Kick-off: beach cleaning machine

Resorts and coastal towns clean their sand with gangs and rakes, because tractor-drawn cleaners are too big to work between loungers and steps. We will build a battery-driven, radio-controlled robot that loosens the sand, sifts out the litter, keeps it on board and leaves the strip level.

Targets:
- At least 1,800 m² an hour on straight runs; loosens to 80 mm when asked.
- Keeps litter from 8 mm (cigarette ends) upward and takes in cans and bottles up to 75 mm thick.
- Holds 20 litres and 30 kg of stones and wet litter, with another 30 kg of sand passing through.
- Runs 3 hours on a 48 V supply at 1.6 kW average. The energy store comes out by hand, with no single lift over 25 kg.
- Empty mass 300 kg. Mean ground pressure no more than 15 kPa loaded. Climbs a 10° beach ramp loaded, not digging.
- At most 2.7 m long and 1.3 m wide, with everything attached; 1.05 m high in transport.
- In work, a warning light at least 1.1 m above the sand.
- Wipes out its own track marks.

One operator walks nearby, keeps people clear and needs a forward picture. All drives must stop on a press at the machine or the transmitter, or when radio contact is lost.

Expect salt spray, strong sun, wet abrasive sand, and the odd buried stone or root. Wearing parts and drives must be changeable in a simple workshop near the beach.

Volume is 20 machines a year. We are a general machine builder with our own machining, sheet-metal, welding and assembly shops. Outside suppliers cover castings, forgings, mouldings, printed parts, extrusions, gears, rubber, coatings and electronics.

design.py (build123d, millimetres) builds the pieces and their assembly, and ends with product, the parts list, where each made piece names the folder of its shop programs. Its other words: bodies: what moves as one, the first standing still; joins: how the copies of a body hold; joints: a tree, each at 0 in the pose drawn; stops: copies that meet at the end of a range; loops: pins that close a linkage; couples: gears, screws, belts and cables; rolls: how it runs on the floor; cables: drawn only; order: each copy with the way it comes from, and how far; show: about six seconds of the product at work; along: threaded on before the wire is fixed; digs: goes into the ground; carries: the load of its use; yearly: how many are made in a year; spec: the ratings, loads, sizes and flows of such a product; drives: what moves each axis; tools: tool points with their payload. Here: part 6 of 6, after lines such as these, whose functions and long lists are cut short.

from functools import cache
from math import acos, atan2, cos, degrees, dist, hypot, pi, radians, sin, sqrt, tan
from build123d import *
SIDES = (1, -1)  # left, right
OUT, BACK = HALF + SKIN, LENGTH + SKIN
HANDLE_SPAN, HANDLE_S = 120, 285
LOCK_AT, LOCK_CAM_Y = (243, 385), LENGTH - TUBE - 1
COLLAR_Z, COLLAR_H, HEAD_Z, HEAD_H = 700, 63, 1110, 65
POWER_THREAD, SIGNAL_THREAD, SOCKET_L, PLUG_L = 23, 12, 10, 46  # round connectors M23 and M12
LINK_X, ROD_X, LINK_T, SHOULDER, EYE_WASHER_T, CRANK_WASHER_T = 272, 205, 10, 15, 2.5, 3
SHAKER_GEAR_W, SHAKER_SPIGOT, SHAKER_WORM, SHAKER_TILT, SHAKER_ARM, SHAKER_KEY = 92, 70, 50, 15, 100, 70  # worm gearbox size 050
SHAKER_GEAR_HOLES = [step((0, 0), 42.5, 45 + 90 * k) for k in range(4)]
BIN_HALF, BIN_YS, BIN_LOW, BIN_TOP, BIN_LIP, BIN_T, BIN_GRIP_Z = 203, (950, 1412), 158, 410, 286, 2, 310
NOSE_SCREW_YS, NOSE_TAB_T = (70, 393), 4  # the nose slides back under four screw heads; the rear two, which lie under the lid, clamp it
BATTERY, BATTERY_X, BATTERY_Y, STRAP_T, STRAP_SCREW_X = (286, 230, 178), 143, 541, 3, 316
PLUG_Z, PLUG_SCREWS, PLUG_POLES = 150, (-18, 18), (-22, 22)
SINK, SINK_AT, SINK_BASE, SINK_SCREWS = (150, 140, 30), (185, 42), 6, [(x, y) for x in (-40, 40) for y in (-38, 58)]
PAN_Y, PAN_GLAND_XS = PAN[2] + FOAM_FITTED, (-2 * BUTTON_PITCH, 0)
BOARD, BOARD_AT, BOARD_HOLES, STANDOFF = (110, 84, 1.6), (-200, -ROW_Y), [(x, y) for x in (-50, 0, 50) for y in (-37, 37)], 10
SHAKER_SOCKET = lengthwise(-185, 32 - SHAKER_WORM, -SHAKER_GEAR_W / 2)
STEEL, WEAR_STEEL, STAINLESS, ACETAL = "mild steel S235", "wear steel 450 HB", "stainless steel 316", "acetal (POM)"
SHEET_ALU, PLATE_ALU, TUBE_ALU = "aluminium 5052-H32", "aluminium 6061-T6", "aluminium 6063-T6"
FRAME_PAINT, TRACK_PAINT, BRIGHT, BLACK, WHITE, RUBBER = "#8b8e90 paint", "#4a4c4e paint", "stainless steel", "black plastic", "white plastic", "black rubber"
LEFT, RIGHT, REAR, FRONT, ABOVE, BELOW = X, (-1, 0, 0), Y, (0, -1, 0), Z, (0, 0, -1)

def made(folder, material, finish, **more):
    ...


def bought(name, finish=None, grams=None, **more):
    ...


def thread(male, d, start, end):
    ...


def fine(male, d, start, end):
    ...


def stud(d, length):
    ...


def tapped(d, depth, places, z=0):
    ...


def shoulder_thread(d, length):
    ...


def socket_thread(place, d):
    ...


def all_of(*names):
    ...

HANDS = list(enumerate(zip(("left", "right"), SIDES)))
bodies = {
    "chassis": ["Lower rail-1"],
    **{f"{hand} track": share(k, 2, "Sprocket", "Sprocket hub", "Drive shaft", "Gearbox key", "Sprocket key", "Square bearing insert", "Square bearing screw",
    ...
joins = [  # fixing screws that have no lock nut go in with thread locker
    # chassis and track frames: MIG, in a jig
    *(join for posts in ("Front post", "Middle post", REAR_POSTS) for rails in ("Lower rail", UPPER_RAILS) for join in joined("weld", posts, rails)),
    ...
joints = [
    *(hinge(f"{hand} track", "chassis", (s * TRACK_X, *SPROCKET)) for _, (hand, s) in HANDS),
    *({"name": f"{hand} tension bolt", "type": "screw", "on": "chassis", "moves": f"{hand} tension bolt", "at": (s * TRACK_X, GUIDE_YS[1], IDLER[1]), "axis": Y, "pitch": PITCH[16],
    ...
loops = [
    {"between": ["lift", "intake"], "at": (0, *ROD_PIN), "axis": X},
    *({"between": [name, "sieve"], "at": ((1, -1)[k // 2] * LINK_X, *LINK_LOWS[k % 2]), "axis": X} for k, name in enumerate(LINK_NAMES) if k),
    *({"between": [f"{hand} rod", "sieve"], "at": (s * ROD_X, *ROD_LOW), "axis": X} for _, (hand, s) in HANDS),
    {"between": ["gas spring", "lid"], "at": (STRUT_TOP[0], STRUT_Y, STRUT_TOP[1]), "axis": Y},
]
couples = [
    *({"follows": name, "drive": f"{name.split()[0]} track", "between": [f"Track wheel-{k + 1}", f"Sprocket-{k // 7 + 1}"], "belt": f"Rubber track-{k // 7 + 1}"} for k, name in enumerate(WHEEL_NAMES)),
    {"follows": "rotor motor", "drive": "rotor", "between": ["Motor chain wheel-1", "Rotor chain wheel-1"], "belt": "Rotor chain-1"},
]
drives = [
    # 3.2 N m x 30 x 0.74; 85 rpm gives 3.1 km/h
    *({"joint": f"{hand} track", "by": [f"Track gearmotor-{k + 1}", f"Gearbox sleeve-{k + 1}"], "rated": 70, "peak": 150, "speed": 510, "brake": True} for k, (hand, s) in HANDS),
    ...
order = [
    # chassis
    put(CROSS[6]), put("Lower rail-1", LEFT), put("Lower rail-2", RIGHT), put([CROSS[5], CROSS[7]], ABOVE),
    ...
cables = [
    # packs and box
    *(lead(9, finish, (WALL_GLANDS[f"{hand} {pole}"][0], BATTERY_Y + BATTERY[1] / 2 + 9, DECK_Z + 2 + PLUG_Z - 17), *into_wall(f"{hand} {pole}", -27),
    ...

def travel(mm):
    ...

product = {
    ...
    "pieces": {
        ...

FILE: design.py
        "Screen side": made("screen_side", STAINLESS, BRIGHT),
        "Screen screw": bought("ISO7380 M6x10", BRIGHT),
        "Screen nut": bought("CLINCH M6", BRIGHT, material="stainless steel A286, hardened"),  # the grade that is made for stainless sheet
        "Screen clip": made("screen_clip", STAINLESS, BRIGHT),
        "Link tube": made("link_tube", STAINLESS, BRIGHT),
        "Rod tube": made("rod_tube", STAINLESS, BRIGHT),
        "Tray cheek": made("tray_cheek", STAINLESS, BRIGHT),
        "Tray boss": made("tray_boss", STAINLESS, BRIGHT),
        "Tray pin": bought("ISO4017 M10x35", BRIGHT),
        "Tray washer": bought("large washer ISO 7093 10, stainless", BRIGHT, 12),
        "Tray sleeve": bought("bonded rubber bush 10 x 25 x 16/18, stainless sleeves", BRIGHT, 15),
        "Sieve link": made("sieve_link", PLATE_ALU, "aluminium"),
        "Link bush": bought("bonded rubber bush 10 x 25 x 16/18, stainless sleeves", RUBBER, 16),
        "Link pin": bought("ISO4017 M10x35", BRIGHT),
        "Link washer": bought("large washer ISO 7093 10, stainless", BRIGHT, 12),
        "Link sleeve": bought("bonded rubber bush 10 x 25 x 16/18, stainless sleeves", BRIGHT, 15),
        "Connecting rod": made("connecting_rod", PLATE_ALU, "aluminium"),
        "Rod bush": bought("bonded rubber bush 10 x 25 x 16/18, stainless sleeves", RUBBER, 16),
        "Rod bearing inner": bought("BEARING 6201"),  # with C3 clearance, for its tight seat
        "Rod bearing outer": bought("BEARING 6201"),
        "Crank shim": bought("shim ring DIN 988 12 x 18 x 1", BRIGHT, 1),
        "Crank washer": bought("large washer ISO 7093 12, stainless", BRIGHT, 22),
        "Crank pin": bought("shoulder screw ISO 7379 12 x 15, stainless", BRIGHT, threads=[shoulder_thread(12, SHOULDER)]),
        "Shaker shaft": made("shaker_shaft", STAINLESS, BRIGHT),
        "Clamped crank": made("clamped_crank", STAINLESS, BRIGHT),
        "Crank key": bought("parallel key DIN 6885 A 6x6x16", "steel", 4),
        "Crank screw": bought("ISO4762 M6x25", BRIGHT),
        "Crank": made("crank", STAINLESS, BRIGHT),
        "Crank dowel": bought("ISO2338 6x50"),
        "Shaker key": bought("parallel key DIN 6885 A 8x7x70", "steel", 30),
        "Shaker sleeve": bought("brushless worm gear motor 48 V 400 W, 7.5:1, 400 rpm, size 050, hollow output, with Hall sensors, IP65", "steel", 500),
        "Shaker arm": bought("torque arm with rubber bush for a size 050 worm gearbox, 100 centres", "zinc steel", 290),
        "Shaker gearmotor": bought("brushless worm gear motor 48 V 400 W, 7.5:1, 400 rpm, size 050, hollow output, with Hall sensors, IP65", "#6f7f95 paint", 4700,
                                   threads=[*tapped(8, -16, SHAKER_GEAR_HOLES, -SHAKER_GEAR_W), socket_thread(SHAKER_SOCKET, POWER_THREAD)]),
        "Bin": made("bin", SHEET_ALU, "aluminium"),
        "Bin runner": made("bin_runner", TUBE_ALU, "aluminium"),
        "Hand liner": bought("hand hole liner 110 x 34", RUBBER, 12, material="rubber EPDM"),
        "Bin handle": bought("bow handle 120 mm, M6", BLACK, 45, threads=tapped(6, -11, [(s * HANDLE_SPAN / 2, 0) for s in SIDES])),
        "Bin screw": bought("ISO7380 M6x12", BRIGHT),
        "Left wall": made("left_wall", SHEET_ALU, "aluminium"),
        "Right wall": made("right_wall", SHEET_ALU, "aluminium"),
        "Front panel": made("front_panel", SHEET_ALU, "aluminium"),
        "Hood": made("hood", SHEET_ALU, "aluminium"),
        "Left hood cheek": made("left_hood_cheek", SHEET_ALU, "aluminium"),
        "Right hood cheek": made("right_hood_cheek", SHEET_ALU, "aluminium"),
        "Short pane": made("short_pane", "acrylic", "#55595a plastic"),
        "Long pane": made("long_pane", "acrylic", "#55595a plastic"),
        "Wall screw": bought("ISO7380 M6x14", BRIGHT),
        "Wall plug": bought("blind grommet 34 mm", RUBBER, 4, material="rubber"),
        "Panel screw": bought("ISO7380 M6x14", BRIGHT),
        "Hood screw": bought("ISO7380 M6x14", BRIGHT),
        "Skin screw": bought("ISO7380 M5x10", BRIGHT),
        "Skin nut": bought("ISO7040 M5", BRIGHT),
        "Stop button": bought("emergency stop button 22 mm, two NC contacts, 24 V 3 A, IP65", "#d0281e plastic", 60, threads=[fine(True, 22, 0, -16)]),
        "Push button": bought("push button 22 mm, two NO contacts, 24 V 3 A, IP65", "#12997a plastic", 35, threads=[fine(True, 22, 0, -16)]),
        "Key switch": bought("key switch 22 mm, 48 V 6 A, IP65", "chrome", 70, threads=[fine(True, 22, 0, -16)]),
        "Meter": bought("panel meter 48 x 48, 48 V", "#b9bcc2 plastic", 80),
        "Button nut": bought("ring nut M22 x 1", BLACK, 2, threads=[fine(False, 22, 0, 5)]),
        "Meter clip": bought("mounting clip for a 48 x 48 panel meter", BLACK, 10),
        "Pan stud": bought("weld stud ISO 13918 M5 x 85, aluminium", "aluminium", material=SHEET_ALU, threads=[thread(True, 5, (0, 0, 1), (0, 0, PAN_Y + 9))]),
        "Pan gasket": made("pan_gasket", "foam", RUBBER),
        "Switch pan": made("switch_pan", SHEET_ALU, "aluminium"),
        "Pan nut": bought("ISO7040 M5", BRIGHT),
        "Castor pad": made("castor_pad", STEEL, FRAME_PAINT),
        "Castor fork": bought("rigid castor 80 mm, stainless", BRIGHT, 220),
        "Castor wheel": bought("rigid castor 80 mm, stainless", "#6b6e70 plastic", 130),
        "Castor screw": bought("ISO7380 M6x10", BRIGHT),
        "Nose shell": made("nose_shell", SHEET_ALU, "aluminium"),
        "Nose panel": made("nose_panel", SHEET_ALU, "aluminium"),
        "Nose tab": made("nose_tab", SHEET_ALU, "aluminium"),
        "Nose screw": bought("hexagon flange screw DIN 6921 M6 x 20, stainless", BRIGHT, threads=[stud(6, 20)]),
        "Nose pin": bought("shoulder screw 8 x 4, M6, stainless", BRIGHT, threads=[shoulder_thread(8, NOSE_TAB_T)]),
        "Seam seal": bought("self-adhesive sponge rubber edge seal, cut to length", RUBBER, 25, material="foam"),
        "Display": bought("panel display 8 in with CAN input, 24 V 5 W, IP65 front", "#565e70 plastic", 480),
        "Display bezel": made("display_bezel", "rubber EPDM", RUBBER),
        "Display clip": bought("mounting clip for an 8 in panel display", BLACK, 35),
        "Camera base": bought("pan-tilt WiFi camera 24 V 6 W with two stepper motors, IP66", WHITE, 380),
        "Camera yoke": bought("pan-tilt WiFi camera 24 V 6 W with two stepper motors, IP66", WHITE, 110),
        "Camera ball": bought("pan-tilt WiFi camera 24 V 6 W with two stepper motors, IP66", WHITE, 140),
        "Camera lens": bought("pan-tilt WiFi camera 24 V 6 W with two stepper motors, IP66", BLACK, 15),
        "Camera screw": bought("ISO7380 M4x20", BRIGHT),
        "Camera nut": bought("ISO10511 M4", BRIGHT),
        "Marker lamp": bought("LED marker lamp, red, 24 V 1 W, IP67", "#a3122c plastic", 90),
        "Lamp screw": bought("ISO7380 M4x20", BRIGHT),
        "Lamp nut": bought("ISO10511 M4", BRIGHT),
        "Flag staff": bought("pennant on a staff with M6 stud", WHITE, 8, threads=[stud(6, 12)]),
        "Flag nut": bought("ISO7040 M6", BRIGHT),
        "Flag": bought("pennant on a staff with M6 stud", "#d3202a fabric", 2, material="fabric"),
        "Side seal": made("side_seal", "foam", RUBBER),
        "End seal": made("end_seal", "foam", RUBBER),
        "Lid shell": made("lid_shell", SHEET_ALU, "aluminium"),
        "Lid panel": made("lid_panel", SHEET_ALU, "aluminium"),
        "Strut foot": made("strut_foot", STAINLESS, BRIGHT),
        "Door": made("door", SHEET_ALU, "aluminium"),
        "Solar frame": made("solar_frame", SHEET_ALU, "aluminium"),
        "Solar panel": bought("solar laminate 50 W 18 V", "#5d6672 plastic", 1100),
        "Solar screw": bought("ISO7380 M4x10", BRIGHT),
        "Solar nut": bought("ISO10511 M4", BRIGHT),
        "Handle": bought("bow handle 120 mm, M6", BLACK, 45, threads=tapped(6, -11, [(s * HANDLE_SPAN / 2, 0) for s in SIDES])),
        "Handle screw": bought("ISO7380 M6x12", BRIGHT),
        "Lid knob": bought("knob 18 mm with M6 stud", BRIGHT, 20, threads=[stud(6, 10)]),
        "Knob nut": bought("ISO7040 M6", BRIGHT),
        "Aerial": bought("flat adhesive aerial 868 MHz", "#2c2d30 plastic", 25),
        "Lid hinge base": bought("butt hinge 100 x 70, stainless", BRIGHT, 100),
        "Lid hinge leaf": bought("butt hinge 100 x 70, stainless", BRIGHT, 80),
        "Lid hinge screw": bought("ISO7380 M5x14", BRIGHT),
        "Lid hinge nut": bought("ISO7040 M5", BRIGHT),
        "Latch base": bought("over-centre toggle latch, stainless", BRIGHT, 18),
        "Latch lever": bought("over-centre toggle latch, stainless", BRIGHT, 20),
        "Latch keeper": made("latch_keeper", PLATE_ALU, "aluminium"),
        "Latch screw": bought("ISO7380 M4x12", BRIGHT),
        "Lid rib": made("lid_rib", SHEET_ALU, "aluminium"),
        "Lid stiffener": made("lid_stiffener", SHEET_ALU, "aluminium"),
        "Gas spring": bought("gas spring 100 N, 250 stroke, 655 long, end-damped", "black paint", 330),
        "Gas spring rod": bought("gas spring 100 N, 250 stroke, 655 long, end-damped", "chrome", 200),
        "Strut pin": bought("shoulder screw ISO 7379 8 x 12, stainless", BRIGHT, threads=[shoulder_thread(8, 12)]),
        "Strut pin nut": bought("ISO7040 M6", BRIGHT),
        "Strut screw": bought("ISO7380 M6x14", BRIGHT),
        "Strut nut": bought("ISO7040 M6", BRIGHT),
        "Door doubler": made("door_doubler", STAINLESS, BRIGHT),
        "Door hinge base": bought("butt hinge 80 x 70, stainless", BRIGHT, 80),
        "Door hinge leaf": bought("butt hinge 80 x 70, stainless", BRIGHT, 60),
        "Door hinge screw": bought("ISO7380 M5x16", BRIGHT),
        "Door hinge nut": bought("ISO7040 M5", BRIGHT),
        "Door lock": bought("cabinet cam lock with flush handle and detent", "chrome", 110, threads=[fine(True, 20, 0, -32)]),
        "Lock spindle": bought("cabinet cam lock with flush handle and detent", "chrome", 40, threads=tapped(5, -12.5, [(0, 0)], LOCK_CAM_Y - BACK - 3.5)),
        "Lock nut": bought("ring nut M20 x 1", BRIGHT, 10, threads=[fine(False, 20, 0, 5)]),
        "Lock cam": bought("lock cam 76 mm", BRIGHT, 50),
        "Cam screw": bought("ISO7380 M5x10", BRIGHT),
        "Holder tube": made("holder_tube", TUBE_ALU, "aluminium"),
        "Holder strap": bought("pipe saddle clip 80 mm, stainless", BRIGHT, 45),
        "Holder screw": bought("ISO7380 M5x10", BRIGHT),
        "Holder nut": bought("ISO7040 M5", BRIGHT),
        "Mast clamp": made("mast_clamp", "PA12", BLACK),
        "Clamp foot screw": bought("ISO7380 M6x16", BRIGHT),
        "Clamp screw": bought("ISO4762 M6x30", BRIGHT),
        "Clamp nut": bought("ISO7040 M6", BRIGHT),
        "Clamp insert": bought("INSERT M6x12"),
        "Lower mast": made("lower_mast", TUBE_ALU, "black paint"),
        "Mast plug": bought("ribbed plug for 50 mm tube, with a cable hole", BLACK, 9, material="LDPE"),
        "Mast collar": made("mast_collar", ACETAL, BLACK),
        "Upper mast": made("upper_mast", TUBE_ALU, "black paint"),
        "Mast guide": made("mast_guide", ACETAL, BLACK),
        "Mast screw": bought("ISO4026 M6x12", BRIGHT),
        "Mast peg": bought("ISO4026 M4x8", BRIGHT),
        "Mast foot screw": bought("ISO7380 M4x8", BRIGHT),
        "Guide pin": bought("ISO2338 4x6"),
        "Mast head": made("mast_head", ACETAL, BLACK),
        "Beacon": bought("LED beacon, red, 24 V 3 W, M20 stem, IP65", "#d23350 plastic", 160, threads=[stud(20, 18)]),
        "Door grommet": bought("grommet 12 mm", RUBBER, 1, material="rubber"),
        "Tow chain": bought("long-link chain DIN 763 5 mm, stainless, with screw links at its ends", BRIGHT, 170),
        "Drawbar": made("drawbar", STAINLESS, BRIGHT),
        "Drawbar lug": made("drawbar_lug", STAINLESS, BRIGHT),
        "Rake post": made("rake_post", STAINLESS, BRIGHT),
        "Skid": made("skid", STAINLESS, BRIGHT),
        "Rake arm": made("rake_arm", STAINLESS, BRIGHT),
        "Post plug": bought("ribbed plug for 38 mm tube", "#b9bcc2 plastic", 6, material="LDPE"),
        "Post sleeve": made("post_sleeve", STAINLESS, BRIGHT),
        "Rake bolt": bought("ISO4017 M8x60", BRIGHT),
        "Rake washer": bought("DIN137 M8", BRIGHT),
        "Rake nut": bought("DIN315 M8", BRIGHT),
        "Backbar": made("backbar", STAINLESS, BRIGHT),
        "Rake blade": made("rake_blade", STAINLESS, BRIGHT),
        "Deck": made("deck", SHEET_ALU, "aluminium"),
        "Deck screw": bought("ISO7380 M6x14", BRIGHT),
        "Deck grommet": bought("grommet 16 mm", RUBBER, 2, material="rubber"),
        "Power plug": bought("round plug M23, keyed, 4 power contacts for 30 A and 5 signal contacts, IP67", BRIGHT, 80, threads=[fine(False, POWER_THREAD, 0, SOCKET_L + 1)]),
        "Signal plug": bought("round plug M12, keyed, 8 contacts, IP67", BLACK, 18, threads=[fine(False, SIGNAL_THREAD, 0, SOCKET_L + 1)]),
        "Junction block": bought("potted junction box with seven sockets, 24 V 10 A and CAN, IP67", "#9a9da0 plastic", 90),
        "Junction screw": bought("ISO7380 M4x12", BRIGHT),
        "Junction nut": bought("ISO10511 M4", BRIGHT),
        "Battery tray": made("battery_tray", SHEET_ALU, "aluminium"),
        "Battery": bought("LiFePO4 battery pack 48 V 50 Ah 100 A, with protection board for use in parallel, thermistor, isolator and charging socket, IP65", "#2f4f7a paint", 20000,
                          threads=[thread(False, 4, *((x, BATTERY[1] / 2 - depth, PLUG_Z) for depth in (0, 10))) for x in PLUG_SCREWS]),
        "Battery strap": made("battery_strap", SHEET_ALU, "aluminium"),
        "Strap pad": made("strap_pad", "foam", RUBBER),
        "Battery plug": bought("battery plug, keyed, 2 poles, 120 A, IP67", "#8c8f92 plastic", 120),
        "Plug screw": bought("thumb screw 16 mm, M4 x 25", BRIGHT, 8, threads=[stud(4, 25)]),
        "Strap knob": bought("hand knob 26 mm with M6 stud", BLACK, 14, threads=[stud(6, 18)]),
        "Electronics box": made("electronics_box", SHEET_ALU, "aluminium"),
        "Mounting plate": made("mounting_plate", SHEET_ALU, "aluminium"),
        "Plate screw": bought("ISO7380 M6x20", BRIGHT),
        "Plate nut": bought("ISO7040 M6", BRIGHT),
        "Heat sink": bought("finned heat sink 150 x 140 x 30, black anodised, tapped M5", "black paint", 570, material=TUBE_ALU, threads=tapped(5, SINK_BASE, SINK_SCREWS)),
        "Sink screw": bought("ISO7380 M5x16", BRIGHT),
        "Box gasket": made("box_gasket", "foam", RUBBER),
        "Box cover": made("box_cover", SHEET_ALU, "aluminium"),
        "Cover screw": bought("ISO7380 M4x12", BRIGHT),
        "Cover nut": bought("closed-end rivet nut M4, stainless", BRIGHT, 2, threads=tapped(4, 8, [(0, 0)], -4)),
        "Gland": bought("GLAND M16", "grey plastic"),
        "Gland nut": bought("lock nut M16 x 1.5 for a cable gland, polyamide", "grey plastic", 2, threads=[{**thread(False, 16, (0, 0, 0), (0, 0, 5)), "pitch": 1.5}]),
        "Power gland": bought("cable gland M20 x 1.5 for 7 to 13 mm, IP68", "grey plastic", 10, threads=[{**stud(20, 8), "pitch": 1.5}]),
        "Power gland nut": bought("lock nut M20 x 1.5 for a cable gland, polyamide", "grey plastic", 3, threads=[{**thread(False, 20, (0, 0, 0), (0, 0, 5)), "pitch": 1.5}]),
        "Track driver": bought("brushless motor driver 48 V 30 A, 60 A peak, CAN, brake output", "black paint", 750),
        "Brush driver": bought("brushless motor driver 48 V 15 A, 30 A peak, CAN", "black paint", 260),
        "Contactor": bought("DC contactor 48 V 200 A, coil 24 V, with precharge", BLACK, 400),
        "Safety relay": bought("safety relay 24 V, two channels, manual reset", "#e0b820 plastic", 180),
        "Receiver": bought("radio receiver 868 MHz 5 V, 300 m, with two safety stop contacts", BLACK, 40),
        "Fuse block": bought("fuse holder with fuses 58 V 100, 100 and 10 A", "#a02820 plastic", 160),
        "Plus bar": bought("covered distribution block 58 V 200 A with fuses 60, 60, 30 and 30 A", "#a02820 plastic", 120),
        "Minus bar": bought("covered bus bar 200 A", "#8c8f92 plastic", 120),
        "Converter": bought("DC-DC converter 48 V to 24 V 10 A, with enable input and two outputs fused at 5 A", "aluminium", 300),
        "Solar charger": bought("solar boost charger 48 V 2 A, fused", "#2f66a8 paint", 170),
        "Module screw": bought("ISO4762 M4x8", BRIGHT),
        "Standoff": bought("hexagon spacer M3 x 10, male-female", "brass", 2, threads=[stud(3, 4.5), *tapped(3, 7, [(0, 0)], STANDOFF)]),
        "Controller board": made("controller_board", "FR4", "green"),
        "Board screw": bought("ISO4762 M3x6", BRIGHT),
        "Safety switch": bought("magnetic safety switch, two contacts, 24 V", "#e0b820 plastic", 30),
        "Switch screw": bought("ISO4762 M4x25", BRIGHT),
        "Switch magnet": bought("coded magnet for a safety switch", "#e0b820 plastic", 15),
    },
    "bodies": bodies, "joins": joins, "joints": joints, "loops": loops, "couples": couples, "drives": drives, "cables": cables, "order": order,
    "stops": [{"joint": "mast", "at": 0, "between": ["Mast guide-1", "Mast collar-1"]}, {"joint": "mast", "at": COLLAR_Z + COLLAR_H - HEAD_Z, "between": ["Mast head-1", "Mast collar-1"]},
              {"joint": "bin", "at": 0, "between": ["Bin-1", "Bin stop-1"]}],
    # it stands and drives on its two rubber tracks, which run round their wheels; the hood wheels only roll along
    "rolls": {"along": FRONT, "wheels": [[f"{hand} hood wheel", f"Castor wheel-{k + 1}"] for k, (hand, s) in HANDS]},
    "digs": all_of("Tooth", "Tooth screw", "Ramp", "Tooth bar", "Comb", "Left intake side", "Right intake side"),
    "tools": [{"on": "Bin-1", "at": (0, sum(BIN_YS) / 2, BIN_LOW + 80), "payload_kg": 30}],
    "carries": [{"on": ["Bin-1"], "newtons": 300}, {"on": ["Screen-1"], "newtons": 300}],
    "show": [
        {"move": {"lift": -39, "camera pan": 50}, "seconds": 1},
        {"move": {"lift": 25, "camera pan": -40, "camera tilt": 15, "rotor": 360, "shaker": 720, **travel(300)}, "seconds": 1.5},
        {"move": {"rotor": 1800, "shaker": 3600, "camera pan": 0, **travel(1800)}, "seconds": 2.5, "steady": True},
        {"move": {"lift": -39, "camera tilt": 0, "rotor": 2160, "shaker": 4320, **travel(2100)}, "seconds": 1},
    ],
    "spec": {"grams": 300000, "volts": 48, "watts": 1600, "run_hours": 3},
}
